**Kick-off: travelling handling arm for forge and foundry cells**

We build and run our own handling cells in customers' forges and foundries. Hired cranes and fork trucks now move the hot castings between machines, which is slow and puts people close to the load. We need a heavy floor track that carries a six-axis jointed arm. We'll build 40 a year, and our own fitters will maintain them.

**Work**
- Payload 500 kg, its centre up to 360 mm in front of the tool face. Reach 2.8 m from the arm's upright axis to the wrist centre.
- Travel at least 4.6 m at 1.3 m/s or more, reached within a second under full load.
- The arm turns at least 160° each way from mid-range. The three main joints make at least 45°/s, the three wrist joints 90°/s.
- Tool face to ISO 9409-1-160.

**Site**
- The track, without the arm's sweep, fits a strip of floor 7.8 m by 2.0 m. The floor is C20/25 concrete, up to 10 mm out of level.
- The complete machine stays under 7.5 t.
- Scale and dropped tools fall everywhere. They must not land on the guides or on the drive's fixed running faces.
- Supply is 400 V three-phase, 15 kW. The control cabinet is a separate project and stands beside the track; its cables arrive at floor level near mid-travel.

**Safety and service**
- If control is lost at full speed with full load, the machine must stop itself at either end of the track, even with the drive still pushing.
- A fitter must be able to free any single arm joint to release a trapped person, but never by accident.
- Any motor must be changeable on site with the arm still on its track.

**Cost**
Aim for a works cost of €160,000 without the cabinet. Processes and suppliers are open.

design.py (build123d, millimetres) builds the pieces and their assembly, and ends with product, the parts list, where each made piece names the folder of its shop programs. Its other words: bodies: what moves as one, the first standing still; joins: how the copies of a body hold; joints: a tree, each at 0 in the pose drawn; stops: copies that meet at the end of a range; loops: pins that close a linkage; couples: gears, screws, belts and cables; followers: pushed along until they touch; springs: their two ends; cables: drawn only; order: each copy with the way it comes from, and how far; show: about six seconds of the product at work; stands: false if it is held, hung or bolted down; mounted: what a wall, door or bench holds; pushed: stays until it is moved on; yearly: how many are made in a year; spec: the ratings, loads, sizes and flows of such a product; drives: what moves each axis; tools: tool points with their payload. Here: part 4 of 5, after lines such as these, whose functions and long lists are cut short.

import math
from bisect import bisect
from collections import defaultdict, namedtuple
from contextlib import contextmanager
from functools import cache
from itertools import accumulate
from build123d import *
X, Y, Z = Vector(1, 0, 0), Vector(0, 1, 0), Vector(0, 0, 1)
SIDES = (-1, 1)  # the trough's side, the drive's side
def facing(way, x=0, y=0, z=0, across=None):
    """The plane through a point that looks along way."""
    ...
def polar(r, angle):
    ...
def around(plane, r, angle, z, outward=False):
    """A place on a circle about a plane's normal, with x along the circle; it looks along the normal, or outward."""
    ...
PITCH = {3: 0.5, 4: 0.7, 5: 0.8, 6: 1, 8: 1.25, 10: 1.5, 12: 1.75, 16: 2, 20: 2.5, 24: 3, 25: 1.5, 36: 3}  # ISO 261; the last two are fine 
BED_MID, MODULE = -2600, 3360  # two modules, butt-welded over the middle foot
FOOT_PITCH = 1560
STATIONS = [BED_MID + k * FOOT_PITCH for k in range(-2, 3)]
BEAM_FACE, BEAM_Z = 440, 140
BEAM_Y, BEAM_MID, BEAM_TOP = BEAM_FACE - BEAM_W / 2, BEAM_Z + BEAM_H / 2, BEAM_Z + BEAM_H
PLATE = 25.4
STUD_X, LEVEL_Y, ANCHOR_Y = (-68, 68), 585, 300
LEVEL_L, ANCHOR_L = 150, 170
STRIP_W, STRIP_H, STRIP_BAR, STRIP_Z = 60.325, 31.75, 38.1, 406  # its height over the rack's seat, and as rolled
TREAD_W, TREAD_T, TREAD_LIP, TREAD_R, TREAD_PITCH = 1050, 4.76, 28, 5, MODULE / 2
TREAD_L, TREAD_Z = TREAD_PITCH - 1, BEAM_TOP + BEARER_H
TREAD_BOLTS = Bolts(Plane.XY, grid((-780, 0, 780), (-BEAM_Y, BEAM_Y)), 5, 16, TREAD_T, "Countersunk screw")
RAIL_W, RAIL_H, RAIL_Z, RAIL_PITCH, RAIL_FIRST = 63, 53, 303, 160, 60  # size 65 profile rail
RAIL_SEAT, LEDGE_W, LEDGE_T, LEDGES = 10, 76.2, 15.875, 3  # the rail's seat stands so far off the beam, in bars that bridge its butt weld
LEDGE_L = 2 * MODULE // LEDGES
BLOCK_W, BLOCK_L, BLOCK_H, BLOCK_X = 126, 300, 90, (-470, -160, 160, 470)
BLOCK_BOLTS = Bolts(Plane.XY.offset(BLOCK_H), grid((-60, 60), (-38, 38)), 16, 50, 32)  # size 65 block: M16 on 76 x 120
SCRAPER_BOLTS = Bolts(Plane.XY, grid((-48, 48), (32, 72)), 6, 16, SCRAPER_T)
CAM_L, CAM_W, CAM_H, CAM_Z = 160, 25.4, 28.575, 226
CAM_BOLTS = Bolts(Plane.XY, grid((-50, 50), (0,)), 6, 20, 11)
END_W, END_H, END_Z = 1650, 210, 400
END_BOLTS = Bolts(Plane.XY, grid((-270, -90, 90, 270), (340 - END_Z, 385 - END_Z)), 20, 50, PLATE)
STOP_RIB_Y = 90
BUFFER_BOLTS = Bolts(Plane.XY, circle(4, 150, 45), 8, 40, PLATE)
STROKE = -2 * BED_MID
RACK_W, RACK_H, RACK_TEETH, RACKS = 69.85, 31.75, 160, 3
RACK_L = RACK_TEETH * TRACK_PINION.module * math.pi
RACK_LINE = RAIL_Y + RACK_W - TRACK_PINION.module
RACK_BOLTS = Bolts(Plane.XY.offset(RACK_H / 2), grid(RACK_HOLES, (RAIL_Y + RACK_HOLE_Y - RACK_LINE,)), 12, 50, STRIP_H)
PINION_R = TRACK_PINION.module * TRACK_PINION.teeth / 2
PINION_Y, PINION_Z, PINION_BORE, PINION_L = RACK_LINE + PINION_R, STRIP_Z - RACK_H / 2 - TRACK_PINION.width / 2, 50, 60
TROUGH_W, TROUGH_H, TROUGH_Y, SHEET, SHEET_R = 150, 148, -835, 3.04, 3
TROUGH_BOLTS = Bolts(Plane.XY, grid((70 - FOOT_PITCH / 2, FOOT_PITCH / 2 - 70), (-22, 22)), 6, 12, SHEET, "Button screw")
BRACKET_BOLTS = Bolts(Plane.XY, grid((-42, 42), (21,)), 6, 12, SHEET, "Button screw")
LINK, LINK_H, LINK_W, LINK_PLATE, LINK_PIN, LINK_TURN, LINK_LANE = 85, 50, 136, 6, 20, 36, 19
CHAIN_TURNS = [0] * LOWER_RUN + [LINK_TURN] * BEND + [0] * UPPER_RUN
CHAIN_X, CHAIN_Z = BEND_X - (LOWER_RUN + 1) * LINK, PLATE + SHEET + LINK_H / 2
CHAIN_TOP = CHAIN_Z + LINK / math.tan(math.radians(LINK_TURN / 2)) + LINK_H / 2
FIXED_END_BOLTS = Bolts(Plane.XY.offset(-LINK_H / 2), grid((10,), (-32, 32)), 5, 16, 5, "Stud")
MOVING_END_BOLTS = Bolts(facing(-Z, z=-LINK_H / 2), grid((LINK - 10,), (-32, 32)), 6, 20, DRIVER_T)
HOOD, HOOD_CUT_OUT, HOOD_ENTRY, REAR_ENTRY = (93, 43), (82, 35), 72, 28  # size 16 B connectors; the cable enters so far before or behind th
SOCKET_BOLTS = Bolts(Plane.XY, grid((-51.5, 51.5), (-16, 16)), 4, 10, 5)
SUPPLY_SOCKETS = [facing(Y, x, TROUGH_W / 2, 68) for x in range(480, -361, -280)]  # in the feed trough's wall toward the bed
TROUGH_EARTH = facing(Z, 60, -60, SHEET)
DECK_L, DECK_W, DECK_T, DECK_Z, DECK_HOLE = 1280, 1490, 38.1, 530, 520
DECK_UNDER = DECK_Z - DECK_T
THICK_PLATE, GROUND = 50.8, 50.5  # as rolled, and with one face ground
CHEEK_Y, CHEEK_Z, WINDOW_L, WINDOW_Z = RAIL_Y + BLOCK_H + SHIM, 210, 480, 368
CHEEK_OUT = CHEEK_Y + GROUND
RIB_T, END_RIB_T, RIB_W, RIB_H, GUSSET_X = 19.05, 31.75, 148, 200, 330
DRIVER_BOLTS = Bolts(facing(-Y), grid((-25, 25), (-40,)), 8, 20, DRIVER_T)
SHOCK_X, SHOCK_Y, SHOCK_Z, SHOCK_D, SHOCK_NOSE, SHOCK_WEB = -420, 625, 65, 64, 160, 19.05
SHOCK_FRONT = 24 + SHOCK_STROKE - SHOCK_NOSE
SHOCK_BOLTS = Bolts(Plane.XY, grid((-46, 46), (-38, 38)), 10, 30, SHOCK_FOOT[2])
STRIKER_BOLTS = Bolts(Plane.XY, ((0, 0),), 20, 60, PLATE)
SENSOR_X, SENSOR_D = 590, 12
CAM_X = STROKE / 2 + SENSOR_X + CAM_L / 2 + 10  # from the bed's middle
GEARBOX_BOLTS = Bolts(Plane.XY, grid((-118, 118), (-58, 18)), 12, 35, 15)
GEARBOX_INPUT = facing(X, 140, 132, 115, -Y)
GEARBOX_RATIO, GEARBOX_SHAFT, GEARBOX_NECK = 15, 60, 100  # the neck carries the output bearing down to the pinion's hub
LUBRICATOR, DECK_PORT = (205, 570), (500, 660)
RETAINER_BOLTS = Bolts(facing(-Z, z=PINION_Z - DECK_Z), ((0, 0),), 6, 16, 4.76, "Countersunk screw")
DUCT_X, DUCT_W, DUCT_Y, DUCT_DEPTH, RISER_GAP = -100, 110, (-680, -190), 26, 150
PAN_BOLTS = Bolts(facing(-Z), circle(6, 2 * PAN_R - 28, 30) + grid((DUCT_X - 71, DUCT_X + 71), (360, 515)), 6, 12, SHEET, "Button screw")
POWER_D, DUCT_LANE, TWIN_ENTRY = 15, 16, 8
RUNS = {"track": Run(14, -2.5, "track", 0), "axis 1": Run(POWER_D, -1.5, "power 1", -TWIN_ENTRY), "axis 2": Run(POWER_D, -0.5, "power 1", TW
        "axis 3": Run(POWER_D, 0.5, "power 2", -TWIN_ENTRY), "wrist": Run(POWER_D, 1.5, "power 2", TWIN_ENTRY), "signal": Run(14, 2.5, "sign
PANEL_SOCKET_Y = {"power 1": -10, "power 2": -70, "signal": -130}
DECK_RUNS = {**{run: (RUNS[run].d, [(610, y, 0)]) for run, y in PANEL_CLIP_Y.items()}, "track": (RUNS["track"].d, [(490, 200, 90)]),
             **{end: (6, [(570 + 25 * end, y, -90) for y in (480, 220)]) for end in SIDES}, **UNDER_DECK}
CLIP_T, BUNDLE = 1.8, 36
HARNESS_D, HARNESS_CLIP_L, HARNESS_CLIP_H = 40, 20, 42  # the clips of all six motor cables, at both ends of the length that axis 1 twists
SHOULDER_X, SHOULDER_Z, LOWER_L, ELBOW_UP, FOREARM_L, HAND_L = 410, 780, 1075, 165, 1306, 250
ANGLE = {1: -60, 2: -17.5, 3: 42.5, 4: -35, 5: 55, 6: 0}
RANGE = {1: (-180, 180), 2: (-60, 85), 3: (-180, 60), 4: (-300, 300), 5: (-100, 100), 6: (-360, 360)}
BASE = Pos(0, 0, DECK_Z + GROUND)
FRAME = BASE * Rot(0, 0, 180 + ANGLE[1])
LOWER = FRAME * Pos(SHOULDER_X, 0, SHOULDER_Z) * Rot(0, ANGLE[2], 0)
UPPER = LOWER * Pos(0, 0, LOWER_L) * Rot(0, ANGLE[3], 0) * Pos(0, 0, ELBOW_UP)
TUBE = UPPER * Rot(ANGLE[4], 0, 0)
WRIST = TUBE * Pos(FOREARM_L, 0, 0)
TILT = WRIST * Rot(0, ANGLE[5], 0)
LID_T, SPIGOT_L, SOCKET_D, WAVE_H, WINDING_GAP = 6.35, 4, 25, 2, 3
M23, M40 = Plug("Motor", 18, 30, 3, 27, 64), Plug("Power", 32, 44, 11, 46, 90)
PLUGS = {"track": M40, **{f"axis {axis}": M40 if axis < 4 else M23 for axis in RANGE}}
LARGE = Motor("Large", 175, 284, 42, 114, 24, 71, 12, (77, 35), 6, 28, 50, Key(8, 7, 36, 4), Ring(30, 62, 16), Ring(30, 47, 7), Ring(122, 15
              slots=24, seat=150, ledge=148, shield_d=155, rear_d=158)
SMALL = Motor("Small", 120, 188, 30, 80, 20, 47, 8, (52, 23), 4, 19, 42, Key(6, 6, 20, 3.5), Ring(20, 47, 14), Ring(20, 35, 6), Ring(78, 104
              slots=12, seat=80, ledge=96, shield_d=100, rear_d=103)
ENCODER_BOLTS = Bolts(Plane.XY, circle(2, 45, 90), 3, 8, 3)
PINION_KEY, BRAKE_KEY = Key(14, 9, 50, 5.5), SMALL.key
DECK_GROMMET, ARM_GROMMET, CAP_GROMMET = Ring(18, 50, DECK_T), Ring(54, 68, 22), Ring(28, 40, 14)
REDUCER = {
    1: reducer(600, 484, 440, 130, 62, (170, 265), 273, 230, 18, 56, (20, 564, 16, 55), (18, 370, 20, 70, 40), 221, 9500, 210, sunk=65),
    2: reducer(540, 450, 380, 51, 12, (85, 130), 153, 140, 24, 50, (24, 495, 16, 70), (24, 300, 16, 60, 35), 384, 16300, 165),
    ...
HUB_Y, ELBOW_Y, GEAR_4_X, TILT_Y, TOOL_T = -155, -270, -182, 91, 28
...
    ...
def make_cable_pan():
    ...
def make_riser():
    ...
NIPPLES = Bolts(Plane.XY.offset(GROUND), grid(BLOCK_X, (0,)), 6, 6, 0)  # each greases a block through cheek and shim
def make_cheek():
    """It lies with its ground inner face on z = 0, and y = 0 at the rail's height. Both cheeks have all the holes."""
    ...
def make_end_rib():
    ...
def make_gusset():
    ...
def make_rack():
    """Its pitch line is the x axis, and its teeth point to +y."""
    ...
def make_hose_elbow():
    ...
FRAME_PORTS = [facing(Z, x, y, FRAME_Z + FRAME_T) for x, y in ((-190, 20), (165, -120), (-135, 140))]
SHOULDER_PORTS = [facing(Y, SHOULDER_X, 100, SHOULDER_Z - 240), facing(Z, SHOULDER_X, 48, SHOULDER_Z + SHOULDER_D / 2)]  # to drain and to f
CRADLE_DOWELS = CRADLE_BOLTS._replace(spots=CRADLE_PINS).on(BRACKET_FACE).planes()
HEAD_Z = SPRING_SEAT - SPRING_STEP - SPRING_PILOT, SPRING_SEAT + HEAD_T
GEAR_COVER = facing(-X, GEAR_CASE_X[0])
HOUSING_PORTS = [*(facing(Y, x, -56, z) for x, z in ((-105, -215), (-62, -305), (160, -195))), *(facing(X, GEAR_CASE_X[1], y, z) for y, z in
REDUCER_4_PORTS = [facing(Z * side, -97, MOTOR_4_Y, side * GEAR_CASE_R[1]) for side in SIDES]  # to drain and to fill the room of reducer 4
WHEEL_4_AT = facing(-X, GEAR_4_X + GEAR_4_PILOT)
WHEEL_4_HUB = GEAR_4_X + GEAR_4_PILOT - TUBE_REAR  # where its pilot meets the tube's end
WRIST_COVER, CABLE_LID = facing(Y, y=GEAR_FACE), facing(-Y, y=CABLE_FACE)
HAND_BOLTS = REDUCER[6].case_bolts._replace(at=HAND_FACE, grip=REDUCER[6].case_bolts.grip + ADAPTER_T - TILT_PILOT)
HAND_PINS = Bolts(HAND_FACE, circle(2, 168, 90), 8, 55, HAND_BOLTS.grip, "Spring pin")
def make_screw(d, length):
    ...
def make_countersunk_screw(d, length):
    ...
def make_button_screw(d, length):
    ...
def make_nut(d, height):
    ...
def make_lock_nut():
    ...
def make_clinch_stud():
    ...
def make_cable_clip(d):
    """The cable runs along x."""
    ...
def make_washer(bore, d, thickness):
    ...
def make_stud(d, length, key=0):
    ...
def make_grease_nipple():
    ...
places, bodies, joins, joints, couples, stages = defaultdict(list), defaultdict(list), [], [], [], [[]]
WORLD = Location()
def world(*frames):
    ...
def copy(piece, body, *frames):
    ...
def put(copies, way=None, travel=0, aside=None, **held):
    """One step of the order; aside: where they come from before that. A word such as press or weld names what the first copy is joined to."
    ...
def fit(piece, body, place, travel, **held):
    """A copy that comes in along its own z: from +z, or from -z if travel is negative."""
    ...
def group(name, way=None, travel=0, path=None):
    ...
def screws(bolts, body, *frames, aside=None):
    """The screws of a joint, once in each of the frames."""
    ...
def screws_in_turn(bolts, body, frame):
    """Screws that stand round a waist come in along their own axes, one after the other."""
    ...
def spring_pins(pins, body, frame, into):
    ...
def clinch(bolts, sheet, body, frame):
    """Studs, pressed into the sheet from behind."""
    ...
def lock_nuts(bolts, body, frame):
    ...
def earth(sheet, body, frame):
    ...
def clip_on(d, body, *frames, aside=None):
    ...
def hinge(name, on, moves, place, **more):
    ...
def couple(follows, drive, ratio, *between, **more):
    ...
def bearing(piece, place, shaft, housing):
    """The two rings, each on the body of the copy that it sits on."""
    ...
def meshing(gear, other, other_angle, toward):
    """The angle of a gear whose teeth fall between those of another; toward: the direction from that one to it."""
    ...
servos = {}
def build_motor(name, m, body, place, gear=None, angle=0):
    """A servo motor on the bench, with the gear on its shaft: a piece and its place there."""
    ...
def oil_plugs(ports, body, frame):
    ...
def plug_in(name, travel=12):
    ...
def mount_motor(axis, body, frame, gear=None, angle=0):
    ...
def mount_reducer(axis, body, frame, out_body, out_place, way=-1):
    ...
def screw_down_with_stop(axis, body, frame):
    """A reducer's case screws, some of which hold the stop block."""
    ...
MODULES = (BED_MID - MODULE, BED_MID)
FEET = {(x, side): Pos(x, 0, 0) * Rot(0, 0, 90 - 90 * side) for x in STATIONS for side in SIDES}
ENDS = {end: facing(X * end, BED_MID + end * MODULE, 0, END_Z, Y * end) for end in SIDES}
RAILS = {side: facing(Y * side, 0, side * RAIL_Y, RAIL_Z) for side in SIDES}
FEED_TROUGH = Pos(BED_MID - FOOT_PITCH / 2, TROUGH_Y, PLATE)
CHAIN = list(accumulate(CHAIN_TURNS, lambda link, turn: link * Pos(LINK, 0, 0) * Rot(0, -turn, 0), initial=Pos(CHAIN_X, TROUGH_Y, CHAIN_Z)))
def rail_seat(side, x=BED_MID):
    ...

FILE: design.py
def build_bed():
    put([copy("Long floor plate" if side < 0 else "Short floor plate", "bed", place) for (_, side), place in FEET.items()])
    on_feet = lambda piece, y, z: [copy(piece, "bed", place * Pos(x, y, z)) for place in FEET.values() for x in STUD_X]
    put(on_feet("Anchor stud", ANCHOR_Y, ANCHOR_L + 1), Z, 40)
    put(on_feet("Nut M20", ANCHOR_Y, BEAM_Z - PLATE - 18), Z, 90)
    # MAG fillet welds. Ledges and strips come milled, with stock for grinding, and are clamped to a straight jig while they are welded on.
    # The frame is stress-relieved and straightened; then the seats and shoulders of both rails and of the rack are ground, parallel within 0.05.
    with group("bed frame", Z, 200):
        beams = {}
        over = lambda x, side: [beam for (start, s), beam in beams.items() if s == side and start <= x <= start + MODULE]
        across = []
        for side, piece in zip(SIDES, ("Near beam", "Far beam")):
            for start in MODULES:
                welds = over(start, side) + [name for x, name in across if start <= x <= start + MODULE]
                beams[start, side] = put(copy(piece, "bed", Pos(start, side * BEAM_Y, BEAM_MID)), Y * side if beams else None, 150, weld=welds)
            if side < 0:
                across += [(x, put(copy("Cross member", "bed", Pos(x, 0, BEAM_MID) * Rot(0, 0, 90)), Y, 50, weld=over(x, side))) for x in STATIONS]
                across += [(p.origin.X, put(copy("Bulkhead", "bed", p, Pos(0, BEAM_MID - END_Z, -PLATE)), Y, 50, weld=over(p.origin.X, side))) for p in ENDS.values()]
        for side in SIDES:
            behind = lambda x, length: sorted({*over(x - length / 2, side), *over(x + length / 2, side)})
            for x in (BED_MID + (k - (LEDGES - 1) / 2) * LEDGE_L for k in range(LEDGES)):
                put(copy("Rail ledge", "bed", rail_seat(side, x), Pos(-LEDGE_L / 2, 0)), Y * side, 80, weld=behind(x, LEDGE_L))
            for x in (BED_MID + (k - (RACKS - 1) / 2) * RACK_L for k in range(RACKS)):
                put(copy("Rack strip", "bed", facing(Z, x, side * BEAM_FACE, STRIP_Z, X * side), Pos(-RACK_L / 2, 0)), Y * side, 80, weld=behind(x, RACK_L))
        for (start, side), beam in beams.items():
            fit("Tread bearer", "bed", Pos(start, side * BEAM_Y, TREAD_Z), 50, weld=beam)
        for (x, side), place in FEET.items():
            fit("Foot plate", "bed", place * Pos(0, 0, BEAM_Z - PLATE), -50, weld=over(x, side))
        put(on_feet("Levelling screw", LEVEL_Y, PLATE + LEVEL_L), Z, 130)
        put(on_feet("Thin nut M24", LEVEL_Y, BEAM_Z - PLATE - 12), -Z, 100)
    put(on_feet("Nut M20", ANCHOR_Y, BEAM_Z), Z, 40)
    racks = [Pos(BED_MID + (k - RACKS / 2) * RACK_L, RACK_LINE, STRIP_Z - RACK_H / 2) for k in range(RACKS)]
    for place in racks:
        put(copy("Rack", "bed", place), Y, 100)
    screws(RACK_BOLTS, "bed", *racks)
    for end in SIDES:
        cam = facing(Y, BED_MID + end * CAM_X, BEAM_FACE, CAM_Z)
        fit("Switch cam", "bed", cam, 40)
        screws(CAM_BOLTS, "bed", cam)
    for side, rail in RAILS.items():
        for place in (world(rail_seat(side, start + MODULE / 2), Pos(-MODULE / 2, 0)) for start in MODULES[::-1]):
            fit("Rail", "bed", place, 80)
            screws(rail_bolts(0, MODULE), "bed", place)
        put([copy("Guide block", "carriage", rail, Pos(x, 0)) for x in BLOCK_X], X, 1500)
        for end in SIDES:
            place = world(rail, Pos(end * BLOCK_X[-1], 0), block_end(end))
            fit("Rail scraper", "carriage", place, 20)
            screws(SCRAPER_BOLTS, "carriage", place)
    panels = [Pos(MODULES[0] + (k + 0.5) * TREAD_PITCH, 0, TREAD_Z) for k in range(4)]
    put([copy("Tread panel", "bed", place) for place in panels], Z, 60)
    screws(TREAD_BOLTS, "bed", *panels)
    brackets = [place for x in STATIONS for place in trough_brackets(x, TROUGH_Y)]
    put([copy("Trough bracket", "bed", place) for place in brackets], Z, 200)
    screws(BRACKET_BOLTS, "bed", *brackets)
    troughs = [Pos(x + FOOT_PITCH / 2, TROUGH_Y, PLATE) for x in STATIONS[:-1]]
    lengths = put([copy("Feed trough" if k == 1 else "Trough", "bed", place) for k, place in enumerate(troughs)], Z, 200)
    screws(TROUGH_BOLTS, "bed", *troughs)
    for socket in SUPPLY_SOCKETS:
        connector("Supply socket", "bed", world(FEED_TROUGH, socket))
    earth(lengths[1], "bed", world(FEED_TROUGH, TROUGH_EARTH))
    clinch(FIXED_END_BOLTS, lengths[2], "bed", CHAIN[0])


def connector(piece, body, place):
    fit(piece, body, place, 60)
    screws(SOCKET_BOLTS, body, place)


# ---- Carriage
GREASE_OUTLET = facing(-Z, *LUBRICATOR, DECK_UNDER, -X)


def build_carriage():
    with group("carriage frame", Z, 400):  # MAG fillet welds
        deck = put(copy("Deck", "carriage", Pos(0, 0, DECK_UNDER)))
        riser = fit("Riser", "carriage", Pos(0, 0, DECK_Z), 50, weld=deck)
        for side in SIDES:
            cheek = put(copy("Cheek", "carriage", facing(Y * side, 0, side * CHEEK_Y, RAIL_Z, -X * side)), -Z, 50, weld=deck)
            for piece, x, t in (("Gusset", GUSSET_X, RIB_T), ("End rib", (DECK_L - END_RIB_T) / 2, END_RIB_T)):
                for end in SIDES:
                    place = facing(X * side, end * x - side * t / 2, side * CHEEK_OUT, DECK_UNDER, Y * side)
                    put(copy(piece, "carriage", place), Y * side, 200, weld=[deck, cheek])
        for run, clips in DECK_CLIPS.items():
            clip_on(DECK_RUNS[run][0], "carriage", *clips, aside=(0, 150, 0) * (run == "grease"))
        fit("Cable pan", "carriage", world(Pos(0, 0, DECK_UNDER), PAN_BOLTS.at), 30)
        screws(PAN_BOLTS, "carriage", Pos(0, 0, DECK_UNDER))
        for place in places["Cheek"]:
            put([copy("Grease nipple", "carriage", place, plane) for plane in NIPPLES.planes()], Plane(place).z_dir, 30)
        fit("Hose elbow", "carriage", GREASE_OUTLET, 30)
        fit("Deck grommet", "carriage", Pos(*DECK_PORT, DECK_UNDER), 50, press=deck)
    for rail in RAILS.values():
        put([copy("Block shim", "carriage", rail, Pos(x, 0, BLOCK_H)) for x in BLOCK_X], -X, DECK_L)
        screws(BLOCK_BOLTS, "carriage", *[world(rail, Pos(x, 0)) for x in BLOCK_X])
    for x, y in BASE_PINS:
        fit("Dowel", "carriage", BASE * Pos(x, y, -PIN_L / 2), 40, press=riser)
    for end, plate in ENDS.items():
        which = "Far" if end > 0 else "Near"
        with group(f"{which.lower()} end stop", X * end, 150):
            stop = put(copy(f"{which} end plate", "bed", plate))
            for side in SIDES:
                put(copy("Stop rib", "bed", plate, facing(-Y, 0, side * STOP_RIB_Y + RIB_T / 2, PLATE)), X * end, 50, weld=stop)
            for piece, spots, bolts in (("Buffer", BUFFERS, BUFFER_BOLTS), ("Striker", STRIKERS * (end < 0), STRIKER_BOLTS)):
                for place in spots:
                    fit(piece, "bed", world(plate, place), -150)
                    screws(bolts, "bed", world(plate, place))
        screws(END_BOLTS, "bed", plate)
    for foot in SHOCK_FEET:
        axis = world(foot, facing(X, z=SHOCK_Z))
        with group(f"shock mount {len(places['Shock foot']) + 1}", Z, 50):
            plate = put(copy("Shock foot", "carriage", foot))
            put(copy("Shock lug", "carriage", axis, Pos(0, 0, -SHOCK_WEB / 2)), Z, 30, weld=plate)
        screws(SHOCK_BOLTS, "carriage", foot)
        fit("Shock absorber", "carriage", axis, 200)
        fit("Lock ring", "carriage", axis * Pos(0, 0, -SHOCK_WEB / 2 - 14), -160)
    for end in SIDES:
        place = facing(Y, end * SENSOR_X, CHEEK_OUT, CAM_Z)
        put(copy("Thin nut M12", "carriage", place.offset(-GROUND - 6)), -Z, 40)
        fit("Limit sensor", "carriage", place, 140)
        fit("Thin nut M12", "carriage", place, 30)
    fit("Lubricator", "carriage", Pos(*LUBRICATOR, DECK_Z), 30)
    phase = math.degrees((RACKS / 2 * RACK_L - BED_MID) / PINION_R)  # as if rolled here from the rack's first gap
    output, motor = world(GEARBOX, Rot(0, 0, -90 - phase)), world(GEARBOX, GEARBOX_INPUT)
    with group("track drive", path=[[0, 20, 0], [0, 0, 200]]):
        _, shaft, intake = put([copy("Gearbox housing", "carriage", GEARBOX), copy("Gearbox output shaft", "track pinion", output), copy("Gearbox input shaft", "track rotor", motor)])
        put(copy("Key 14x50", "track pinion", output, Pos(PINION_BORE / 2 - PINION_KEY.sunk, 0, PINION_Z - DECK_Z + 4)), Plane(output).x_dir, 20)
        pinion = fit("Track pinion", "track pinion", output * Pos(0, 0, PINION_Z - DECK_Z), -80, press=shaft)
        fit("Pinion retainer", "track pinion", world(output, RETAINER_BOLTS.at), 20)
        screws(RETAINER_BOLTS, "track pinion", output)
        with group("track motor", X, 80):
            build_motor("track", LARGE, "carriage", motor)
        screws(LARGE.mount, "carriage", motor)
    screws(GEARBOX_BOLTS, "carriage", GEARBOX)  # the play of their holes sets the mesh
    plug_in("track")
    hinge("track pinion", "carriage", "track pinion", GEARBOX)
    couple("track pinion", "track", -math.degrees(1 / PINION_R), pinion, f"Rack-{RACKS}")
    couple("track rotor", "track pinion", GEARBOX_RATIO, intake, shaft, unit=True)
    links = [copy("Chain fixed end", "bed", CHAIN[0]), copy("Chain moving end", "carriage", CHAIN[-1])]
    for k, turn in enumerate(CHAIN_TURNS[:-1], 1):
        links.append(copy("Chain inner link" if k % 2 else "Chain outer link", f"link {k}", CHAIN[k]))
        hinge(f"chain {k}", f"link {k - 1}" if k > 1 else "bed", f"link {k}", world(CHAIN[k], Plane.XZ), range=[-turn, LINK_TURN + 2 - turn], limp=True)
    put(links, Z, 400)
    lock_nuts(FIXED_END_BOLTS, "bed", CHAIN[0])
    driver = Pos(0, -CHEEK_OUT, CHAIN_TOP)
    put(copy("Chain driver", "carriage", driver), -Y, 100)
    screws(DRIVER_BOLTS, "carriage", driver)
    screws(MOVING_END_BOLTS, "carriage", CHAIN[-1])


# ---- Arm
def build_hand():
    adapter = world(TILT, MOTOR[6])
    housing = put(copy("Tilt housing", "hand", TILT))
    with group("axis 6 drive", Plane(TILT).x_dir, 220):
        put(copy("Axis 6 adapter", "hand", adapter))
        mount_motor(6, "hand", TILT)
    mount_reducer(6, "hand", TILT, "tool flange", world(TILT, CARRIER[6]))
    spring_pins(HAND_PINS, "hand", TILT, housing)
    screws(HAND_BOLTS, "hand", TILT)
    flange = world(TILT, reversed_at(CARRIER[6], 0))
    fit("Tool flange", "tool flange", flange, 30)
    screws(REDUCER[6].out_bolts, "tool flange", world(TILT, CARRIER[6]))
    return housing


def build_wrist():
    side, gears = Plane(WRIST).y_dir, world(WRIST, facing(Y, y=GEAR_5_Y))
    housing = put(copy("Wrist housing", "forearm", WRIST))
    with group("hand", Plane(WRIST).x_dir, 350):
        build_hand()
    mount_reducer(5, "forearm", WRIST, "hand", world(TILT, CARRIER[5]), 1)
    screws(REDUCER[5].case_bolts, "forearm", world(WRIST, CASE[5]))
    screws(REDUCER[5].out_bolts, "hand", world(TILT, CARRIER[5]))
    plug_in("axis 6", 50)  # its tail stands 28 out of the tilt housing, in the open bearing seat; the pivot goes on over it
    pivot_at = world(TILT, facing(-Y, y=-TILT_Y))
    with group("tilt pivot", -side, 100):
        pivot = put(copy("Tilt pivot", "hand", pivot_at))
        put(bearing("Tilt bearing", world(WRIST, facing(-Y, y=TILT_BEARING_Y)), pivot, housing), side, 60, press=pivot)
    screws(PIVOT_BOLTS, "hand", pivot_at)
    idler_angle = meshing(IDLER_5, WHEEL_5, 0, -TRAIN_5)
    mount_motor(5, "forearm", WRIST, ("Axis 5 pinion", Pos(0, 0, -SMALL.shaft_l)), 180 - meshing(PINION_5, IDLER_5, idler_angle, -TRAIN_5))
    plug_in("axis 5")
    put(copy("Key 8x28", "axis 5 wheel", gears, Pos(WHEEL_5_BORE / 2 - WHEEL_5_KEY.sunk, 0, 0.5 - WHEEL_5_HUB)), Plane(gears).x_dir, 20)
    wheel = fit("Axis 5 wheel", "axis 5 wheel", gears, 40, press="Reducer 5 input gear-1")  # drawn on by a cup and a screw in the shaft's centre hole, so that no bearing takes the force
    fit("Circlip", "axis 5 wheel", gears * Pos(0, 0, WHEEL_5.width), 10, snap="Reducer 5 input gear-1")
    pin_at = world(WRIST, IDLER_BOLTS.at)
    pin = fit("Idler pin", "forearm", pin_at, 40)
    with group("idler", side, 40):
        idler = put(copy("Axis 5 idler", "axis 5 idler", pin_at, Pos(0, 0, IDLER_FOOT - 2), Rot(0, 0, idler_angle)))
        put(bearing("Idler bearing", pin_at * Pos(0, 0, IDLER_FOOT), pin, idler)[::-1], side, 30, press=idler)
    fit("Washer M10", "forearm", pin_at * Pos(0, 0, IDLER_BOLTS.grip - 2), 20)
    screws(IDLER_BOLTS, "forearm", WRIST)
    for piece, at, bolts in (("Wrist cover", WRIST_COVER, WRIST_COVER_BOLTS), ("Cable cover", CABLE_LID, CABLE_COVER_BOLTS)):
        fit(piece, "forearm", world(WRIST, at), 50)
        screws(bolts, "forearm", world(WRIST, at))
    hinge("axis 5 wheel", "forearm", "axis 5 wheel", gears)
    hinge("axis 5 idler", "forearm", "axis 5 idler", pin_at)
    couple("axis 5 wheel", "axis 5", REDUCER[5].ratio, "Reducer 5 input gear-1", "Reducer 5 carrier-1", unit=True)
    couple("axis 5 idler", "axis 5 wheel", -WHEEL_5.teeth / IDLER_5.teeth, idler, wheel)
    couple("axis 5 rotor", "axis 5 idler", IDLER_5.teeth / PINION_5.teeth, servos["axis 5"].gear, idler)


def build_upper_arm():
    ahead = Plane(UPPER).x_dir
    housing = put(copy("Arm housing", "elbow", UPPER))
    oil_plugs(HOUSING_PORTS + [port.offset(-1) for port in REDUCER_4_PORTS], "elbow", UPPER)
    clip_on(BUNDLE, "elbow", world(UPPER, ELBOW_CLIP))
    mount_reducer(3, "elbow", UPPER, "lower arm", world(LOWER, CARRIER[3]))
    screw_down_with_stop(3, "elbow", UPPER)
    front, rear = world(UPPER, facing(-X, FRONT_BEARING_X + FRONT_BEARING.width)), world(UPPER, facing(X, REAR_BEARING_X))
    fit("Front taper bearing outer ring", "elbow", front, -80, press=housing)
    fit("Rear taper bearing outer ring", "elbow", rear, -130, press=housing)
    with group("tube shaft", ahead, 520):
        tube = put(copy("Tube shaft", "forearm", TUBE))
        seal = fit("Tube seal", "elbow", world(UPPER, facing(-X, NOSE_X)), 500)
        fit("Front taper bearing inner ring", "forearm", front, 500, press=tube)
    joins.append([seal, housing, "press"])  # a slotted 4 mm spacer under the shaft's collar presses it flush with the nose, and is drawn out sideways
    fit("Rear taper bearing inner ring", "forearm", rear, -130, press=tube)
    carrier = world(UPPER, CARRIER[4], Rot(0, 0, meshing(PINION_4, WHEEL_4, ANGLE[4], 0)))
    mount_reducer(4, "elbow", UPPER, "axis 4 pinion", carrier)
    screws(REDUCER[4].case_bolts, "elbow", world(UPPER, CASE[4]))
    wheel_at = world(TUBE, WHEEL_4_AT)
    fit("Bearing shim", "forearm", wheel_at * Pos(0, 0, WHEEL_4_HUB + 5), 110)
    wheel = fit("Axis 4 wheel", "forearm", wheel_at, 110)
    spring_pins(WHEEL_PINS, "forearm", wheel_at * Pos(0, 0, WHEEL_4_HUB), tube)
    screws(WHEEL_BOLTS, "forearm", wheel_at * Pos(0, 0, WHEEL_4_HUB))
    pinion = fit("Axis 4 pinion", "axis 4 pinion", world(carrier, facing(-Z, z=GEAR_4_PILOT)), 80)
    spring_pins(PINION_PINS, "axis 4 pinion", world(carrier, facing(-Z)), "Reducer 4 carrier-1")
    screws(REDUCER[4].out_bolts, "axis 4 pinion", carrier)
    cover_at = world(UPPER, GEAR_COVER)
    cover = fit("Gear cover", "elbow", cover_at, 60)
    screws(GEAR_COVER_BOLTS, "elbow", cover_at)
    fit("Sleeve seal", "elbow", world(cover_at, facing(-Z, z=SLEEVE_SEAL.width)), -40, press=cover)
    cap = fit("Cable cap", "elbow", cover_at * Pos(0, 0, GEAR_COVER_T), 40)
    fit("Cap grommet", "elbow", world(cover_at, Pos(0, 0, GEAR_COVER_T), CAP_PORT), 20, press=cap)
    screws(CABLE_CAP_BOLTS, "elbow", cover_at * Pos(0, 0, GEAR_COVER_T))
    for axis in (3, 4):
        mount_motor(axis, "elbow", UPPER)
        plug_in(f"axis {axis}")
    with group("wrist", ahead, 60):
        build_wrist()
        put(copy("Extender", "forearm", TUBE), -ahead, 40)
        screws_in_turn(NECK_BOLTS, "forearm", TUBE)
    screws_in_turn(TUBE_BOLTS, "forearm", TUBE)
    hinge("axis 4 pinion", "elbow", "axis 4 pinion", carrier)
    couple("axis 4 pinion", "axis 4", -WHEEL_4.teeth / PINION_4.teeth, pinion, wheel)


SPRINGS = {"Outer spring": OUTER_SPRING, "Inner spring": INNER_SPRING}


def trunnion_bearing(side, housing):
    place = BALANCER * Pos(side * (CRADLE + BALL.width / 2), 0, 0)
    put([copy("Trunnion bearing race", "frame", place), copy("Trunnion bearing ball", "balancer", place)], Plane(BALANCER).x_dir * -side, 50, press=housing)


def build_balancer():
    along = Plane(BALANCER)
    at = lambda z: BALANCER * Pos(0, 0, z)
    tube = put(copy("Balancer tube", "balancer", BALANCER))
    head = fit("Balancer head", "balancer", BALANCER, 40, weld=tube)
    cap_at = world(BALANCER, facing(-Z, z=CAN_X[0]))
    fit("Balancer ring", "balancer", cap_at, 60, weld=tube)
    for side in SIDES:
        fit("Trunnion", "balancer", world(BALANCER, facing(X * side)), 40, weld=tube)
    fit("Rod bush", "balancer", at(HEAD_Z[0]), 60, press=head)
    fit("Rod wiper", "balancer", at(HEAD_Z[1] - WIPER.width), 20, press=head)
    for piece, spring in SPRINGS.items():
        fit(piece, "balancer", at(SPRING_SEAT - SPRING_L + spring.step), -650)
    with group("pull rod", along.z_dir, 700):
        put(copy("Balancer rod", "balancer rod", at(ROD_END)))
        put([copy("Rod eye", "balancer rod", at(PULL.length)), copy("Rod eye ball", "lower arm", at(PULL.length))], along.z_dir, 60)
    with group("piston", -along.z_dir, 120):  # a press holds the springs down until the cap is on
        put(copy("Balancer piston", "balancer rod", at(ROD_END)))
        stages[-1].append({"put": [copy("Guide band", "balancer rod", at(ROD_END + BAND_Z))], "in_place": "wound"})
    screws(PISTON_BOLTS, "balancer rod", at(ROD_END))
    fit("Balancer cap", "balancer", cap_at, 80)
    screws(CAP_BOLTS, "balancer", cap_at)
    fit("Cap plug", "balancer", world(cap_at, JACK_THREAD.at), 30)


PANEL_AT = world(BASE, PANEL.offset(PANEL_BOLTS.grip - SHEET))
BOARDS = [world(PANEL_AT, facing(-Z, x, 0, SHEET - STANDOFF)) for x in BOARD_X]


def build_panel():
    panel = put(copy("Base panel", "carriage", PANEL_AT))
    for piece, place in zip(("Measuring board", "Brake release board"), BOARDS):
        posts = put([copy("Standoff", "carriage", place, plane) for plane in BOARD_BOLTS.planes(-STANDOFF)], X, 20)
        joins.extend([post, panel, "press"] for post in posts)
        fit(piece, "carriage", place, 20)
        screws(BOARD_BOLTS, "carriage", place)
    put([copy("Key switch" if seat is KEY_SWITCH else "Brake release button", "carriage", PANEL_AT, seat) for seat in SWITCH_SEATS], X, 30)
    put([copy("Thin nut M12", "carriage", PANEL_AT, seat.offset(-SHEET - 6)) for seat in SWITCH_SEATS], -X, 30)
    fit("Button guard", "carriage", world(PANEL_AT, GUARD), 20)
    screws(GUARD_BOLTS, "carriage", world(PANEL_AT, GUARD))
    for socket in PANEL_SOCKETS.values():
        connector("Harness socket", "carriage", world(PANEL_AT, socket))
    earth(panel, "carriage", world(PANEL_AT, PANEL_EARTH))

def build_arm():
    side = Plane(FRAME).y_dir
    frame = put(copy("Frame", "frame", FRAME))
    oil_plugs(FRAME_PORTS + [port.offset(-2.5) for port in SHOULDER_PORTS], "frame", FRAME)
    clip_on(BUNDLE, "frame", world(FRAME, SHOULDER_CLIP))
    fit("Sleeve seal", "frame", world(FRAME, facing(-Z, z=CENTRE_SEAL_Z)), 40, press=frame)
    mount_reducer(1, "frame", FRAME, "carriage", world(BASE, CARRIER[1]))
    screws(REDUCER[1].case_bolts, "frame", world(FRAME, CASE[1]))
    base = fit("Base", "carriage", BASE, -250)
    screws(REDUCER[1].out_bolts, "carriage", world(BASE, CARRIER[1]))
    put(copy("Stop pin", "stop pin", BASE, STOP_PIVOT), Z, 120, (0, -300, 0))
    spring_pins(STOP_AXLE, "carriage", BASE, base)
    mount_reducer(2, "frame", FRAME, "lower arm", world(LOWER, CARRIER[2]))
    screw_down_with_stop(2, "frame", FRAME)
    for axis in (1, 2):
        mount_motor(axis, "frame", FRAME)
        plug_in(f"axis {axis}", 55)
    with group("harness bracket", Z, 60):
        put(copy("Harness bracket", "frame", FRAME, STAY))
        fit("Harness clip", "frame", world(FRAME, STAY, STAY_CLIP), 20)
        screws(STAY_CLIP_BOLTS, "frame", world(FRAME, STAY, STAY_CLIP))
    screws(STAY_BOLTS, "frame", world(FRAME, STAY))
    with group("lower arm", -side, 60):
        arm = put(copy("Lower arm", "lower arm", LOWER))
        fit("Arm grommet", "lower arm", world(LOWER, facing(Y, LOWER_PORT[0], -185, LOWER_PORT[1])), 50, press=arm)
        clip_on(BUNDLE, "lower arm", *[world(LOWER, clip) for clip in LOWER_CLIPS])
    screws(REDUCER[2].out_bolts, "lower arm", world(LOWER, CARRIER[2]))
    trunnion_bearing(1, frame)
    with group("balancer", path=[list(side * -32), [0, 0, 60], list(side * -400)]):
        build_balancer()
    for seat in CRADLE_DOWELS:
        fit("Dowel", "frame", world(FRAME, seat.offset(-PIN_L / 2)), 40, press=frame)
    with group("cradle bracket", -side, 80):
        bracket = put(copy("Cradle bracket", "frame", FRAME, BRACKET_FACE))
        trunnion_bearing(-1, bracket)
    screws(CRADLE_BOLTS, "frame", world(FRAME, BRACKET_FACE))
    fit("Eye pin", "lower arm", world(LOWER, EYE_BOLTS.at), 100)
    screws(EYE_BOLTS, "lower arm", LOWER)
    with group("upper arm", side, 200):
        build_upper_arm()
    screws(REDUCER[3].out_bolts, "lower arm", world(LOWER, CARRIER[3]))
    put(copy("Harness clip", "carriage", BASE, BASE_CLIP), Z, 30, (400, 0, 0))  # through the panel's opening
    screws(BASE_CLIP_BOLTS, "carriage", world(BASE, BASE_CLIP))
    fit("Panel gasket", "carriage", world(BASE, PANEL), 20)
    with group("base panel", X, 100):
        build_panel()
    screws(PANEL_BOLTS, "carriage", world(BASE, PANEL))


LINKS = ["carriage", "frame", "lower arm", "elbow", "forearm", "hand", "tool flange"]
AXES = {1: world(FRAME, CASE[1]), 2: world(FRAME, CASE[2]), 3: world(UPPER, CASE[3]), 4: world(UPPER, Plane.YZ), 5: world(WRIST, facing(Y)), 6: world(TILT, facing(X, HAND_L))}
joints.append({"name": "track", "type": "slide", "on": "bed", "moves": "carriage", "at": [0, 0, RAIL_Z], "axis": [1, 0, 0], "range": [-STROKE, 0]})
for axis, place in AXES.items():
    hinge(f"axis {axis}", LINKS[axis - 1], LINKS[axis], place, range=[limit - ANGLE[axis] for limit in RANGE[axis]])
hinge("stop pin", "carriage", "stop pin", world(BASE, STOP_PIVOT), range=[-STOP_TILT, STOP_TILT], holds_by=[f"Spring pin {STOP_AXLE.d}x{STOP_AXLE.length}-1", "Stop pin-1"])
hinge("balancer", "frame", "balancer", world(BALANCER, Plane.YZ))
joints.append({"name": "balancer rod", "type": "slide", "on": "balancer", "moves": "balancer rod", "at": list(BALANCER.position), "axis": list(PULL.normalized()), "range": [-8, 235]})
build_bed()
build_carriage()
with group("arm", Z, 250):
    build_arm()
for x, y in BASE_BOLTS.spots:  # they come in under the frame
    for piece, z in (("Washer M24", BASE_BOLTS.grip - 4), (f"Bolt M24x{BASE_BOLTS.length}", BASE_BOLTS.grip)):
        put(copy(piece, "carriage", BASE, Pos(x, y, z)), Z, 240, (3 * x, 3 * y, 0))
put([copy("Harness plug", "carriage", PANEL_AT, socket) for socket in PANEL_SOCKETS.values()], X, 30)
for axis, drive, sense in ((1, "axis 1", -1), (2, "axis 2", 1), (3, "axis 3", -1), (4, "axis 4 pinion", 1), (6, "axis 6", -1)):
    couple(f"axis {axis} rotor", drive, sense * REDUCER[axis].ratio, servos[f"axis {axis}"].gear, f"Reducer {axis} carrier-1", unit=True)


# ======== Cables

def way(body, frame, *points):
    """Points of a cable's way on one body: x, y, z and the direction there."""
    frame = Plane(world(frame))
    return [(body, frame.from_local_coords(p[:3]), (frame.from_local_coords(p[3]) - frame.origin).normalized()) for p in points]


def lane(points, u, v=0, side=None):
    """The same way, shifted sideways within its bundle; side: where u points at the start."""
    out, side = [], side or (Y if abs(points[0][2].Y) < 0.7 else X)
    for body, point, ahead in points:
        side = (side - ahead * side.dot(ahead)) if abs(side.dot(ahead)) < 0.95 else out[-1][2] * -side.dot(ahead)
        side = side.normalized()
        out.append((body, point + side * u + ahead.cross(side) * v, ahead))
    return out


def cable(d, *ways, finish="#2f7fe0 plastic"):
    return {"d": d, "finish": finish, "through": [[body, list(point), list(ahead)] for points in ways for body, point, ahead in points]}


def to_motor(name):
    return way(servos[name].body, servos[name].socket_at, (0, 0, PLUGS[name].length, -Z))


def in_clip(d, body, *frames, sense=1):
    return [point for frame in frames for point in way(body, frame, (0, 0, d / 2 + 2, X * sense))]


def on_deck(run):
    return in_clip(DECK_RUNS[run][0], "carriage", *DECK_CLIPS[run])


def supply_cable(run):
    """From the back of its socket in the trough through its lane of the chain, to whose end links it is tied, and through the deck's duct to the base panel or the track motor."""
    d, k, hood, entry = RUNS[run]
    socket, side, close = SUPPLY_SOCKETS[["track", *PANEL_SOCKETS].index(hood)], k * LINK_LANE, k * DUCT_LANE
    points = way("bed", world(FEED_TROUGH, socket), (HOOD_CUT_OUT[0] / 2 - 1, entry, -REAR_ENTRY, X))
    points += way("bed", FEED_TROUGH, (socket.origin.X + 220, side, CHAIN_Z - PLATE, X)) + way("bed", CHAIN[0], (-40, side, 0, X))
    for n, link in enumerate(CHAIN[1:-1], 1):
        points += way(f"link {n}", link, (LINK / 2, side, 0, X))
    x, inside, on_top = DUCT_X + close, DECK_UNDER + DUCT_DEPTH / 2, DECK_Z + d / 2 + 2
    points += way("carriage", CHAIN[-1], (LINK + 40, side, 0, X))
    points += way("carriage", WORLD, (x, -730, 345, (0, 3, 2)), (x, -675, 425, (0, 1, 2)), (x, -570, inside, Y), (x, -150, inside, Y), (90, -close, inside, X), (245, -close, on_top, X), (390, -close, on_top, X))
    points += on_deck(run)
    if run == "track":
        points += way("carriage", WORLD, (440, 390, on_top, (-1, 2, 0))) + to_motor("track")
    else:
        points += way("carriage", WORLD, (BOX_X[1] - 10, PANEL_SOCKET_Y[hood] - entry, on_top, X)) + way("carriage", world(PANEL_AT, PANEL_SOCKETS[hood]), (-HOOD[0] / 2, entry, HOOD_ENTRY, X))
    return cable(d, points, finish="#c9cccd plastic")


def arc(body, frame, plane, sense, *spots):
    """Points of a way round a joint: radius, angle and height over the reducer's plane."""
    return [point for spot in spots for point in way(body, world(frame, around(plane, *spot)), (0, 0, 0, X * sense))]


def held(body, frame, clip, sense):
    return in_clip(BUNDLE, body, world(frame, clip), sense=sense)


def gripped(body, *frames):
    return way(body, world(*frames), *[(x, 0, HARNESS_CLIP_H, X) for x in (-HARNESS_CLIP_L / 2, 0, HARNESS_CLIP_L / 2)])


# The motor cables are robot cables, rated for a twist of 360 degrees a metre each way. Their two clips are shut with axis 1 at mid-range, where they lie untwisted.
# From one clip to the other they hang free: in a slack loop that dips into the deck's hole, and then up the axis through reducer 1 and the tower.
MOTOR_CABLE = {1: (16, 310), 2: (16, 230), 3: (16, 58), 4: (14, 160), 5: (10, 112), 6: (10, 4)}  # diameter, and angle round the bundle
BASE_WAY = gripped("carriage", BASE, BASE_CLIP) + way("carriage", BASE, (255, 0, 58, -X), (175, 0, 14, (-2, 0, -3)), (95, 0, -30, -X), (0, 0, 65, Z))
TOWER_WAY = gripped("frame", FRAME, STAY, STAY_CLIP)
# The harness is clipped on both sides of axes 2 and 3. Between each pair of clips it lies round the joint in a U that rolls, so that nothing slides in the lower arm or over its edges.
SHOULDER_LOOP = (held("frame", FRAME, SHOULDER_CLIP, 1) + arc("frame", FRAME, CASE[2], 1, (309, 272, 119), (303, 304, 119), (300, 336, 119))
                 + arc("lower arm", LOWER, CARRIER[2], -1, (300, 336 - ANGLE[2], 22), (300, 326, 22)) + held("lower arm", LOWER, LOWER_CLIPS[0], -1))
ELBOW_LOOP = (held("lower arm", LOWER, LOWER_CLIPS[1], -1) + arc("elbow", UPPER, CASE[3], 1, *[(247, angle, 211) for angle in range(20, 111, 30)]) + held("elbow", UPPER, ELBOW_CLIP, 1))
ARM_WAY = (way("frame", FRAME, (80, -36, 880, (5, -1, 5))) + SHOULDER_LOOP
           + way("lower arm", LOWER, (LOWER_PORT[0], -174, LOWER_PORT[1], (-1, -3, 0)), (30, -255, 340, Z), (-70, -262, 660, Z), (LOWER_WINDOW[0], -175, LOWER_WINDOW[1], (3, 2, 0))) + ELBOW_LOOP)
CAP_X = GEAR_CASE_X[0] - GEAR_COVER_T - CAP_PORT.origin.Z
TUBE_WAY = way("elbow", UPPER, (CAP_X, 0, -130, Z), (CAP_X, 0, -60, Z), (-225, 0, 0, X)) + way("forearm", TUBE, (100, 0, 0, X), (NECK_X - 30, 0, 0, X))
BRANCHES = {1: way("frame", FRAME, (-83, -22, 814, (-4, -1, 0)), (-138, -40, 745, -Z), (-75, -58, 678, X), (-20, -58, 678, X)),
            2: way("frame", FRAME, (-83, 22, 814, (-4, 1, 0)), (-150, 110, 780, Y), (-90, 240, 790, (1, 1, 0))),
            3: way("elbow", UPPER, (-215, 70, -250, Y)),
            4: way("elbow", UPPER, (-215, 15, -280, Y), (-130, 75, -340, (2, 0.5, -1)), (100, 110, -355, X), (180, 175, -275, (0, 1, 1.5))),
            5: lane(TUBE_WAY, 7) + way("forearm", WRIST, (-325, -35, -14, (1, -1, 0)), (-270, -102, -16, (1, -1.2, 0)), (-228, -128, -16, X)),
            6: lane(TUBE_WAY, -7) + way("forearm", WRIST, (-325, -35, 8, (1, -1, 0)), (-255, -112, 8, (1, -1, 0)), (-170, -152, 8, X), (-48, -156, 8, X))}


def breakout(axis):
    """Where a motor's cable starts, behind the base panel."""
    return PANEL_SOCKET_Y["power 1" if axis < 3 else "power 2"], 18 * (axis - (1.5 if axis < 3 else 4.5)), INSERT_END


def motor_cable(axis):
    d, angle = MOTOR_CABLE[axis]
    packed, far = polar((HARNESS_D - d) / 2, angle), -Plane(FRAME).y_dir  # far is the base's y at mid-range
    ways = [way("carriage", PANEL_AT, (*breakout(axis), -Z)), lane(BASE_WAY, *packed), lane(TOWER_WAY, *packed, far), lane(ARM_WAY, *polar(10, {3: 0, 4: 180, 5: 90}.get(axis, 270)), far) * (axis > 2)]
    return cable(d, *ways, BRANCHES[axis], to_motor(f"axis {axis}"))


def sensor_cable(end):
    (x, y), gap = DECK_PORT, RISER_GAP / 2 - 16 - 4 * end
    run = way("carriage", WORLD, (end * SENSOR_X, CHEEK_OUT + 20, CAM_Z, Y), (end * 530, y, 320, Z))
    if end < 0:  # it dips under the two gussets
        first, middle, last = on_deck("crossing")
        before, after = way("carriage", WORLD, *[(side * GUSSET_X, first[1].Y, DECK_UNDER - 85, X) for side in SIDES])
        run += [first, before, middle, after, last]
    run += way("carriage", WORLD, (x + 4 * end, y, DECK_UNDER, Z), (x + 4 * end, y, DECK_Z, Z)) + on_deck(end)
    inside = way("carriage", WORLD, (470, gap, DECK_Z + 24, -X), (250, gap, DECK_Z + 5, -X)) + way("carriage", BASE, (165, gap, 0, Z), (230, gap, 45, X), (480, gap, 45, X), (560, gap - 60, 25, (1, -2, 0)))
    return cable(6, run, inside, way("carriage", BOARDS[0], (55, 8 * end, 8, -Z)), finish="black rubber")


def earth_wire(body, frame, contact, stud, *by, side=1):
    """From the earth contact behind a socket to one side of a stud's lug."""
    return cable(4, way(body, world(frame, contact), (-30, 0, 0, -Z)), way(body, frame, *by), way(body, world(frame, stud), (0, 5 * side, 2, -Y * side)), finish="#b8cc1e plastic")


def panel_wire(start, board, x, y, d=3):
    return cable(d, way("carriage", PANEL_AT, (*start, -Z)), way("carriage", BOARDS[board], (x, y, 9, -Z)), finish="black rubber")


# ======== Pieces

BLUE, MAGENTA, PALE, DARK = "#3a8ff2 paint", "#c80a64 paint", "#d5dcdf paint", "#555553 paint"
S235, S355, C45, IRON, GEAR_STEEL = "mild steel S235", "structural steel S355", "steel C45", "ductile iron", "case-hardening steel 16MnCr5"


def made(material, finish, *names):
    return {name: {"folder": name.lower().replace(" ", "_"), "material": material, "finish": finish} for name in names}


def bought(name, kg=None, finish="steel", material="steel", tapped=(), **more):
    threads = [{"male": False, "d": b.d, "pitch": PITCH[b.d], "from": list(top.origin), "to": list(end.origin)} for b in tapped for top, end in zip(b.planes(), b.planes(-b.depth))]
    return {"bought": name, "finish": finish, "material": material, **({"grams": round(1000 * kg)} if kg else {}), **({"threads": threads} if threads else {}), **more}


def thread(d, pitch, z0, z1, male=True):
    return [{"male": male, "d": d, "pitch": pitch, "from": [0, 0, z0], "to": [0, 0, z1]}]


def rings(piece, name, kg):
    return {f"{piece} {which} ring": bought(name, share * kg) for which, share in (("inner", 0.3), ("outer", 0.7))}


def motor_pieces(m, rating, brake, bearing_name, stator_kg, rotor_kg, brake_kg):
    size, motor, brake = f"{m.name} motor", f"frameless servo motor 400 V {rating}", f"spring-applied brake 24 V {brake}"
    return {**made("aluminium 6061-T6", BLUE, f"{size} flange", f"{size} housing", f"{size} lid"), **made("aluminium 6061-T6", "aluminium", f"{size} shield"), **made(C45, "steel", f"{size} shaft"),
            f"{size} stator": bought(motor, stator_kg, "copper"), f"{size} rotor": bought(motor, rotor_kg, "dark grey paint"),
            f"{size} brake": bought(brake, brake_kg, "blackened steel", tapped=[ENCODER_BOLTS.on(Plane.XY.offset(m.brake.width))]), f"{size} brake disc": bought(brake, 0.1 * brake_kg),
            **rings(f"{size} bearing", bearing_name, m.bearing.d ** 2 / 20000), f"{size} seal": seal(m.seal), f"{size} O-ring": {"bought": f"ORING {m.o_ring.bore}x{m.o_ring.cord}"},
            f"{size} wave spring": bought(f"wave washer for a {m.bearing.d} mm bearing seat, free height 4", None, "blackened steel", "spring steel")}


def seal(ring):
    return bought(f"shaft seal DIN 3760 {ring.bore} x {ring.d} x {ring.width}", None, "black rubber", "rubber NBR")


def reducer_pieces(axis, r):
    name, paint = f"cycloidal reducer {r.ratio}:1, {r.rated} N m, with main bearings", BLUE if axis < 4 else "steel"
    return {f"Reducer {axis} case": bought(name, 0.34 * r.kg, paint), f"Reducer {axis} carrier": bought(name, 0.57 * r.kg, BLUE if axis == 1 else "steel", tapped=[r.out_bolts] * (axis != 5)),
            **{f"Reducer {axis} {part}": bought(name) for part in ("main bearing", "input gear")},
            **{f"Reducer {axis} {part}": bought(name, None, "black rubber", "rubber FKM") for part in ("seal", "O-ring")}}


GUIDE = "linear guide, size 65 profile rail in matched, butt-jointed lengths, drilled to order, with recirculating blocks"
CHAIN_NAME, GEARBOX_NAME = f"energy chain {LINK} pitch, {LINK_W} x {LINK_H}, R130", "right-angle servo gearbox 15:1, 1000 N m, 20 kN on the pinion"
ROD_END_NAME, BALL_NAME = "rod end 50 with a shouldered M36 x 3 shank and a sealed maintenance-free spherical bearing", "sealed maintenance-free spherical plain bearing GE 50, 220 kN"
ENCODER_NAME, LIGHT_BRAKE_NAME = "multi-turn absolute encoder 5 V, 19 bit, geared, RS-485", "spring-applied brake 24 V 24 W, 45 N m"
HARNESS_NAME, PLUG_NAMES = "rectangular industrial connector size 16 B, modular, 70 A 690 V, IP65", {M23: "push-pull hybrid motor connector M23, 30 A", M40: "push-pull hybrid motor connector M40, 75 A"}
STANDARDS = {"Screw": "ISO4762", "Countersunk screw": "ISO10642", "Button screw": "ISO7380", "Bolt": "ISO4017"}
pieces = {
    **made(S355, PALE, "Near beam", "Far beam", "Cross member", "Bulkhead", "Tread bearer", "Rail ledge", "Foot plate"),
    **made(S355, "#a9adad paint", "Rack strip"),
    **made(S235, "#b4b4b2 paint", "Long floor plate", "Short floor plate", "Trough", "Feed trough"),
    **made(S235, "#dcdad4 paint", "Trough bracket"),
    **made(S235, DARK, "Tread panel"),
    **made(S355, "#3c3c3c paint", "Far end plate", "Near end plate", "Stop rib"),
    **made(S235, "zinc steel", "Switch cam", "Rail scraper", "Striker", "Pinion retainer", "Cable pan"),
    **made(S355, "zinc steel", "Chain driver", "Shock foot", "Shock lug"),
    **made(S355, "steel", "Block shim", "Bearing shim"),
    **made(C45, "chrome", "Balancer rod"),
    **made(S355, MAGENTA, "Deck", "Riser", "Cheek", "Gusset", "End rib"),
    **made(C45, "steel", "Rack", "Balancer piston", "Eye pin", "Idler pin", "Tilt pivot", "Tool flange"),
    **made(GEAR_STEEL, "steel", "Track pinion", "Axis 4 wheel", "Axis 4 pinion", "Axis 5 wheel", "Axis 5 idler", "Axis 5 pinion"),
    **made(IRON, BLUE, "Base", "Frame", "Lower arm", "Arm housing", "Tube shaft", "Extender", "Wrist housing", "Tilt housing", "Balancer cap"),
    **made("aluminium A356", BLUE, "Wrist cover", "Cable cap"),
    **made(S355, BLUE, "Cradle bracket", "Balancer tube", "Balancer head", "Balancer ring", "Trunnion", "Gear cover", "Axis 6 adapter", "Shoulder stop", "Elbow stop"),
    **made(S235, BLUE, "Base panel", "Button guard", "Cable cover", "Stop pin"),
    **made("rubber NBR", "black rubber", "Panel gasket"),
    **made("FR4", "green plastic", "Measuring board", "Brake release board"),
    **motor_pieces(LARGE, "7 kW, 50 N m at standstill, peak 100 N m", "24 W, 90 N m", "ball bearing 6206-2Z, greased for life", 8, 6.1, 2.4),
    **motor_pieces(SMALL, "2.5 kW, 11 N m at standstill, peak 31 N m", "12 W, 16 N m", "ball bearing 6204-2Z, greased for life", 2.2, 2.35, 0.57),
    **made(S235, BLUE, "Harness bracket"),
    "Harness clip": bought("rubber-lined two-screw pipe clip 38 to 43 with an M8 boss", 0.08, "zinc steel", tapped=[STAY_CLIP_BOLTS]),
    "Light brake": bought(LIGHT_BRAKE_NAME, 2.4, "blackened steel", tapped=[ENCODER_BOLTS.on(Plane.XY.offset(LARGE.brake.width))]), "Light brake disc": bought(LIGHT_BRAKE_NAME, 0.24),
    "Encoder": bought(ENCODER_NAME, 0.08), "Encoder hub": bought(ENCODER_NAME, 0.03),
    **{f"{p.name} socket": bought(name, None, "nickel", "zinc", threads=thread(SOCKET_D, PITCH[SOCKET_D], 0, -9)) for p, name in PLUG_NAMES.items()},
    **{f"{p.name} plug": bought(name, p.d ** 2 / 6000, BLUE, "zinc") for p, name in PLUG_NAMES.items()},
    "Blanking plug": bought("blanking plug M25 x 1.5", None, "nickel", "brass", threads=thread(SOCKET_D, PITCH[SOCKET_D], 0, -6)),
    **{piece: bought(HARNESS_NAME, kg, "grey paint", "aluminium") for piece, kg in (("Supply socket", 0.45), ("Harness socket", 0.3), ("Harness plug", 0.45))},
    **{name: piece for axis, r in REDUCER.items() for name, piece in reducer_pieces(axis, r).items()},
    "Rail": bought(GUIDE, 70, "chrome"), "Guide block": bought(GUIDE, 12, tapped=block_threads()),
    "Gearbox housing": bought(GEARBOX_NAME, 22, "#2a6cc8 paint", "aluminium", [LARGE.mount.on(GEARBOX_INPUT)]),
    "Gearbox output shaft": bought(GEARBOX_NAME, 13, tapped=[RETAINER_BOLTS]), "Gearbox input shaft": bought(GEARBOX_NAME, 3.5),
    **{f"Chain {kind}": bought(CHAIN_NAME, 0.15, "light grey plastic", "PA6-GF30", [MOVING_END_BOLTS] * (kind == "moving end")) for kind in ("fixed end", "moving end", "inner link", "outer link")},
    "Buffer": bought("hydraulic buffer 4 kJ, stroke 70, 72 kN, with front flange and boot", 12, "white plastic", tapped=[BUFFER_BOLTS]),
    "Damper": bought("polyurethane stop buffer 30 x 12 on a steel disc with an M8 stud", 0.03, "black rubber", threads=thread(DAMPER_THREAD.d, PITCH[DAMPER_THREAD.d], 0, -DAMPER_THREAD.length)),
    "Grease nipple": bought("grease nipple DIN 71412 A M6", None, "zinc steel", threads=thread(NIPPLES.d, PITCH[NIPPLES.d], 0, -NIPPLES.length)),
    "Shock absorber": bought("adjustable hydraulic shock absorber M64 x 2, stroke 50", 6, "chrome", threads=thread(SHOCK_D, 2, SHOCK_WEB / 2, SHOCK_FRONT)),
    "Lock ring": bought("slotted ring nut M64 x 2", 0.3, "chrome", threads=thread(SHOCK_D, 2, 0, 14, False)),
    "Limit sensor": bought("inductive proximity switch M12 x 1, 24 V", 0.06, "nickel", "brass", threads=thread(SENSOR_D, 1, 20, BEAM_FACE + CAM_H + 2 - CHEEK_OUT)),
    "Lubricator": bought("gas-driven grease dispenser 250 cm3 with M12 adapter", 0.6, "grey plastic", "PA6", threads=thread(12, PITCH[12], 0, -15)),
    "Hose elbow": bought("swivel elbow M12 for 6 mm hose", 0.03, "nickel", "brass", threads=thread(12, PITCH[12], 0, -10)),
    **{f"Cable clip {d}": bought(f"rubber-lined clip DIN 3016, {d} mm", None, BLUE if d == BUNDLE else "zinc steel") for d in (6, 14, POWER_D, BUNDLE)},
    **{f"{where} grommet": bought(f"split grommet {g.bore} x {g.d}", None, "black rubber", "rubber NBR") for where, g in (("Deck", DECK_GROMMET), ("Arm", ARM_GROMMET), ("Cap", CAP_GROMMET))},
    "Earth lug": bought("ring terminal DIN 46234, hole 5", None, "nickel", "copper"),
    "Oil plug": bought("screw plug DIN 906 M10 x 1", threads=thread(10, 1, 0, -8)),
    "Brake release button": bought("push button 12 mm, 24 V 2 A", 0.01, threads=thread(BUTTON_D, 1, 0, -20)),
    "Key switch": bought("key switch 12 mm with spring return, 24 V 4 A", 0.02, "chrome", threads=thread(BUTTON_D, 1, 0, -20)),
    **rings("Front taper bearing", "taper roller bearing 32926", 2.4), **rings("Rear taper bearing", "taper roller bearing 32924", 1.8),
    **rings("Tilt bearing", "ball bearing 6020-2RS, greased for life", 1.2), **rings("Idler bearing", "BEARING 6203", 0.07),
    "Tube seal": seal(TUBE_SEAL), "Sleeve seal": seal(SLEEVE_SEAL),
    "Rod bush": bought("maintenance-free PTFE-lined bronze bush 60 x 70 x 40", None, "bronze", "bronze"),
    "Rod wiper": bought("press-in rod wiper 60 x 70 x 7", None, "black rubber", "rubber NBR"),
    "Guide band": bought("PTFE-bronze piston guide tape 15 x 2.5, cut to length", None, "brown plastic", "PTFE"),
    "Trunnion bearing race": bought(BALL_NAME, 0.26), "Trunnion bearing ball": bought(BALL_NAME, 0.3),
    **{f"Spring pin {p.d}x{p.length}": bought(f"spring pin ISO 8752 {p.d} x {p.length}", None, "blackened steel", "spring steel") for p in (PINION_PINS, WHEEL_PINS, HAND_PINS, STOP_AXLE)},
    "Circlip": bought("circlip DIN 471 25 x 1.2", None, "blackened steel", "spring steel", flexible=True),
    "Rod eye": bought(ROD_END_NAME, 2.3, BLUE, threads=thread(ROD_THREAD.d, PITCH[ROD_THREAD.d], -ROD_NECK, -ROD_NECK - ROD_THREAD.length)), "Rod eye ball": bought(ROD_END_NAME, 0.3),
    **made("spring steel", "black paint", "Outer spring", "Inner spring"),
    **{f"Key {k.width}x{k.length}": bought(f"parallel key DIN 6885 A {k.width} x {k.height} x {k.length}") for k in (SMALL.key, LARGE.key, WHEEL_5_KEY, PINION_KEY)},
    "Anchor stud": {"bought": f"ROD M20x{ANCHOR_L}"}, "Levelling screw": {"bought": f"ISO4026 M24x{LEVEL_L}"}, "Dowel": {"bought": f"ISO2338 {PIN_D}x{PIN_L}"},
    "Nut M20": {"bought": "ISO4032 M20"}, "Thin nut M24": {"bought": "ISO4035 M24"}, "Thin nut M12": {"bought": "ISO4035 M12x1"},
    "Stud": {"bought": "STUD M5x16"}, "Earth stud": {"bought": "STUD M5x16"}, "Lock nut M5": {"bought": "ISO7040 M5"}, "Cap plug": {"bought": "ISO4026 M16x16"},
    "Washer M24": {"bought": "ISO7089 M24"}, "Washer M10": {"bought": "ISO7089 M10"}, "Standoff": {"bought": f"STANDOFF M3x{STANDOFF}"},
    **{name: {"bought": f"{STANDARDS[kind]} {size}"} for name in places for kind, _, size in [name.rpartition(" ")] if kind in STANDARDS},
}

if __name__ == "__main__":
    assembly = Compound(children=[
        *[place * make_floor_plate(True) for place in places["Long floor plate"]],  # Long floor plate
        *[place * make_floor_plate(False) for place in places["Short floor plate"]],  # Short floor plate
        *[place * make_stud(20, ANCHOR_L) for place in places["Anchor stud"]],  # Anchor stud
        *[place * make_nut(20, 18) for place in places["Nut M20"]],  # Nut M20
        *[place * make_beam(-1) for place in places["Near beam"]],  # Near beam
        *[place * make_cross_member() for place in places["Cross member"]],  # Cross member
        *[place * make_bulkhead() for place in places["Bulkhead"]],  # Bulkhead
        *[place * make_beam(1) for place in places["Far beam"]],  # Far beam
        *[place * make_rack_strip() for place in places["Rack strip"]],  # Rack strip
        *[place * make_rail_ledge() for place in places["Rail ledge"]],  # Rail ledge
        *[place * make_tread_bearer() for place in places["Tread bearer"]],  # Tread bearer
        *[place * make_foot_plate() for place in places["Foot plate"]],  # Foot plate
        *[place * make_stud(24, LEVEL_L, 12) for place in places["Levelling screw"]],  # Levelling screw
        *[place * make_nut(24, 12) for place in places["Thin nut M24"]],  # Thin nut M24
        *[place * make_rack() for place in places["Rack"]],  # Rack
        *[place * make_screw(12, 50) for place in places["Screw M12x50"]],  # Screw M12x50
        *[place * make_switch_cam() for place in places["Switch cam"]],  # Switch cam
        *[place * make_screw(6, 20) for place in places["Screw M6x20"]],  # Screw M6x20
        *[place * make_rail() for place in places["Rail"]],  # Rail
        *[place * make_screw(12, 55) for place in places["Screw M12x55"]],  # Screw M12x55
        *[place * make_guide_block() for place in places["Guide block"]],  # Guide block
        *[place * make_rail_scraper() for place in places["Rail scraper"]],  # Rail scraper
        *[place * make_screw(6, 16) for place in places["Screw M6x16"]],  # Screw M6x16
        *[place * make_tread_panel() for place in places["Tread panel"]],  # Tread panel
        *[place * make_countersunk_screw(5, 16) for place in places["Countersunk screw M5x16"]],  # Countersunk screw M5x16
        *[place * make_trough_bracket() for place in places["Trough bracket"]],  # Trough bracket
        *[place * make_button_screw(6, 12) for place in places["Button screw M6x12"]],  # Button screw M6x12
        *[place * make_trough() for place in places["Trough"]],  # Trough
        *[place * make_trough(True) for place in places["Feed trough"]],  # Feed trough
        *[place * make_harness_socket(True) for place in places["Supply socket"]],  # Supply socket
        *[place * make_screw(4, 10) for place in places["Screw M4x10"]],  # Screw M4x10
        *[place * make_clinch_stud() for place in places["Stud"]],  # Stud
        *[place * make_harness_socket() for place in places["Harness socket"]],  # Harness socket
        *[place * make_lock_nut() for place in places["Lock nut M5"]],  # Lock nut M5
        *[place * make_harness_plug() for place in places["Harness plug"]],  # Harness plug
        *[place * make_clinch_stud() for place in places["Earth stud"]],  # Earth stud
        *[place * make_washer(5.3, 10, 1) for place in places["Earth lug"]],  # Earth lug
        *[place * make_deck() for place in places["Deck"]],  # Deck
        *[place * make_riser() for place in places["Riser"]],  # Riser
        *[place * make_cheek() for place in places["Cheek"]],  # Cheek
        *[place * make_gusset() for place in places["Gusset"]],  # Gusset
        *[place * make_end_rib() for place in places["End rib"]],  # End rib
        *[place * make_cable_pan() for place in places["Cable pan"]],  # Cable pan
        *[place * make_grease_nipple() for place in places["Grease nipple"]],  # Grease nipple
        *[place * make_cable_clip(POWER_D) for place in places["Cable clip 15"]],  # Cable clip 15
        *[place * make_cable_clip(14) for place in places["Cable clip 14"]],  # Cable clip 14
        *[place * make_cable_clip(6) for place in places["Cable clip 6"]],  # Cable clip 6
        *[place * make_hose_elbow() for place in places["Hose elbow"]],  # Hose elbow
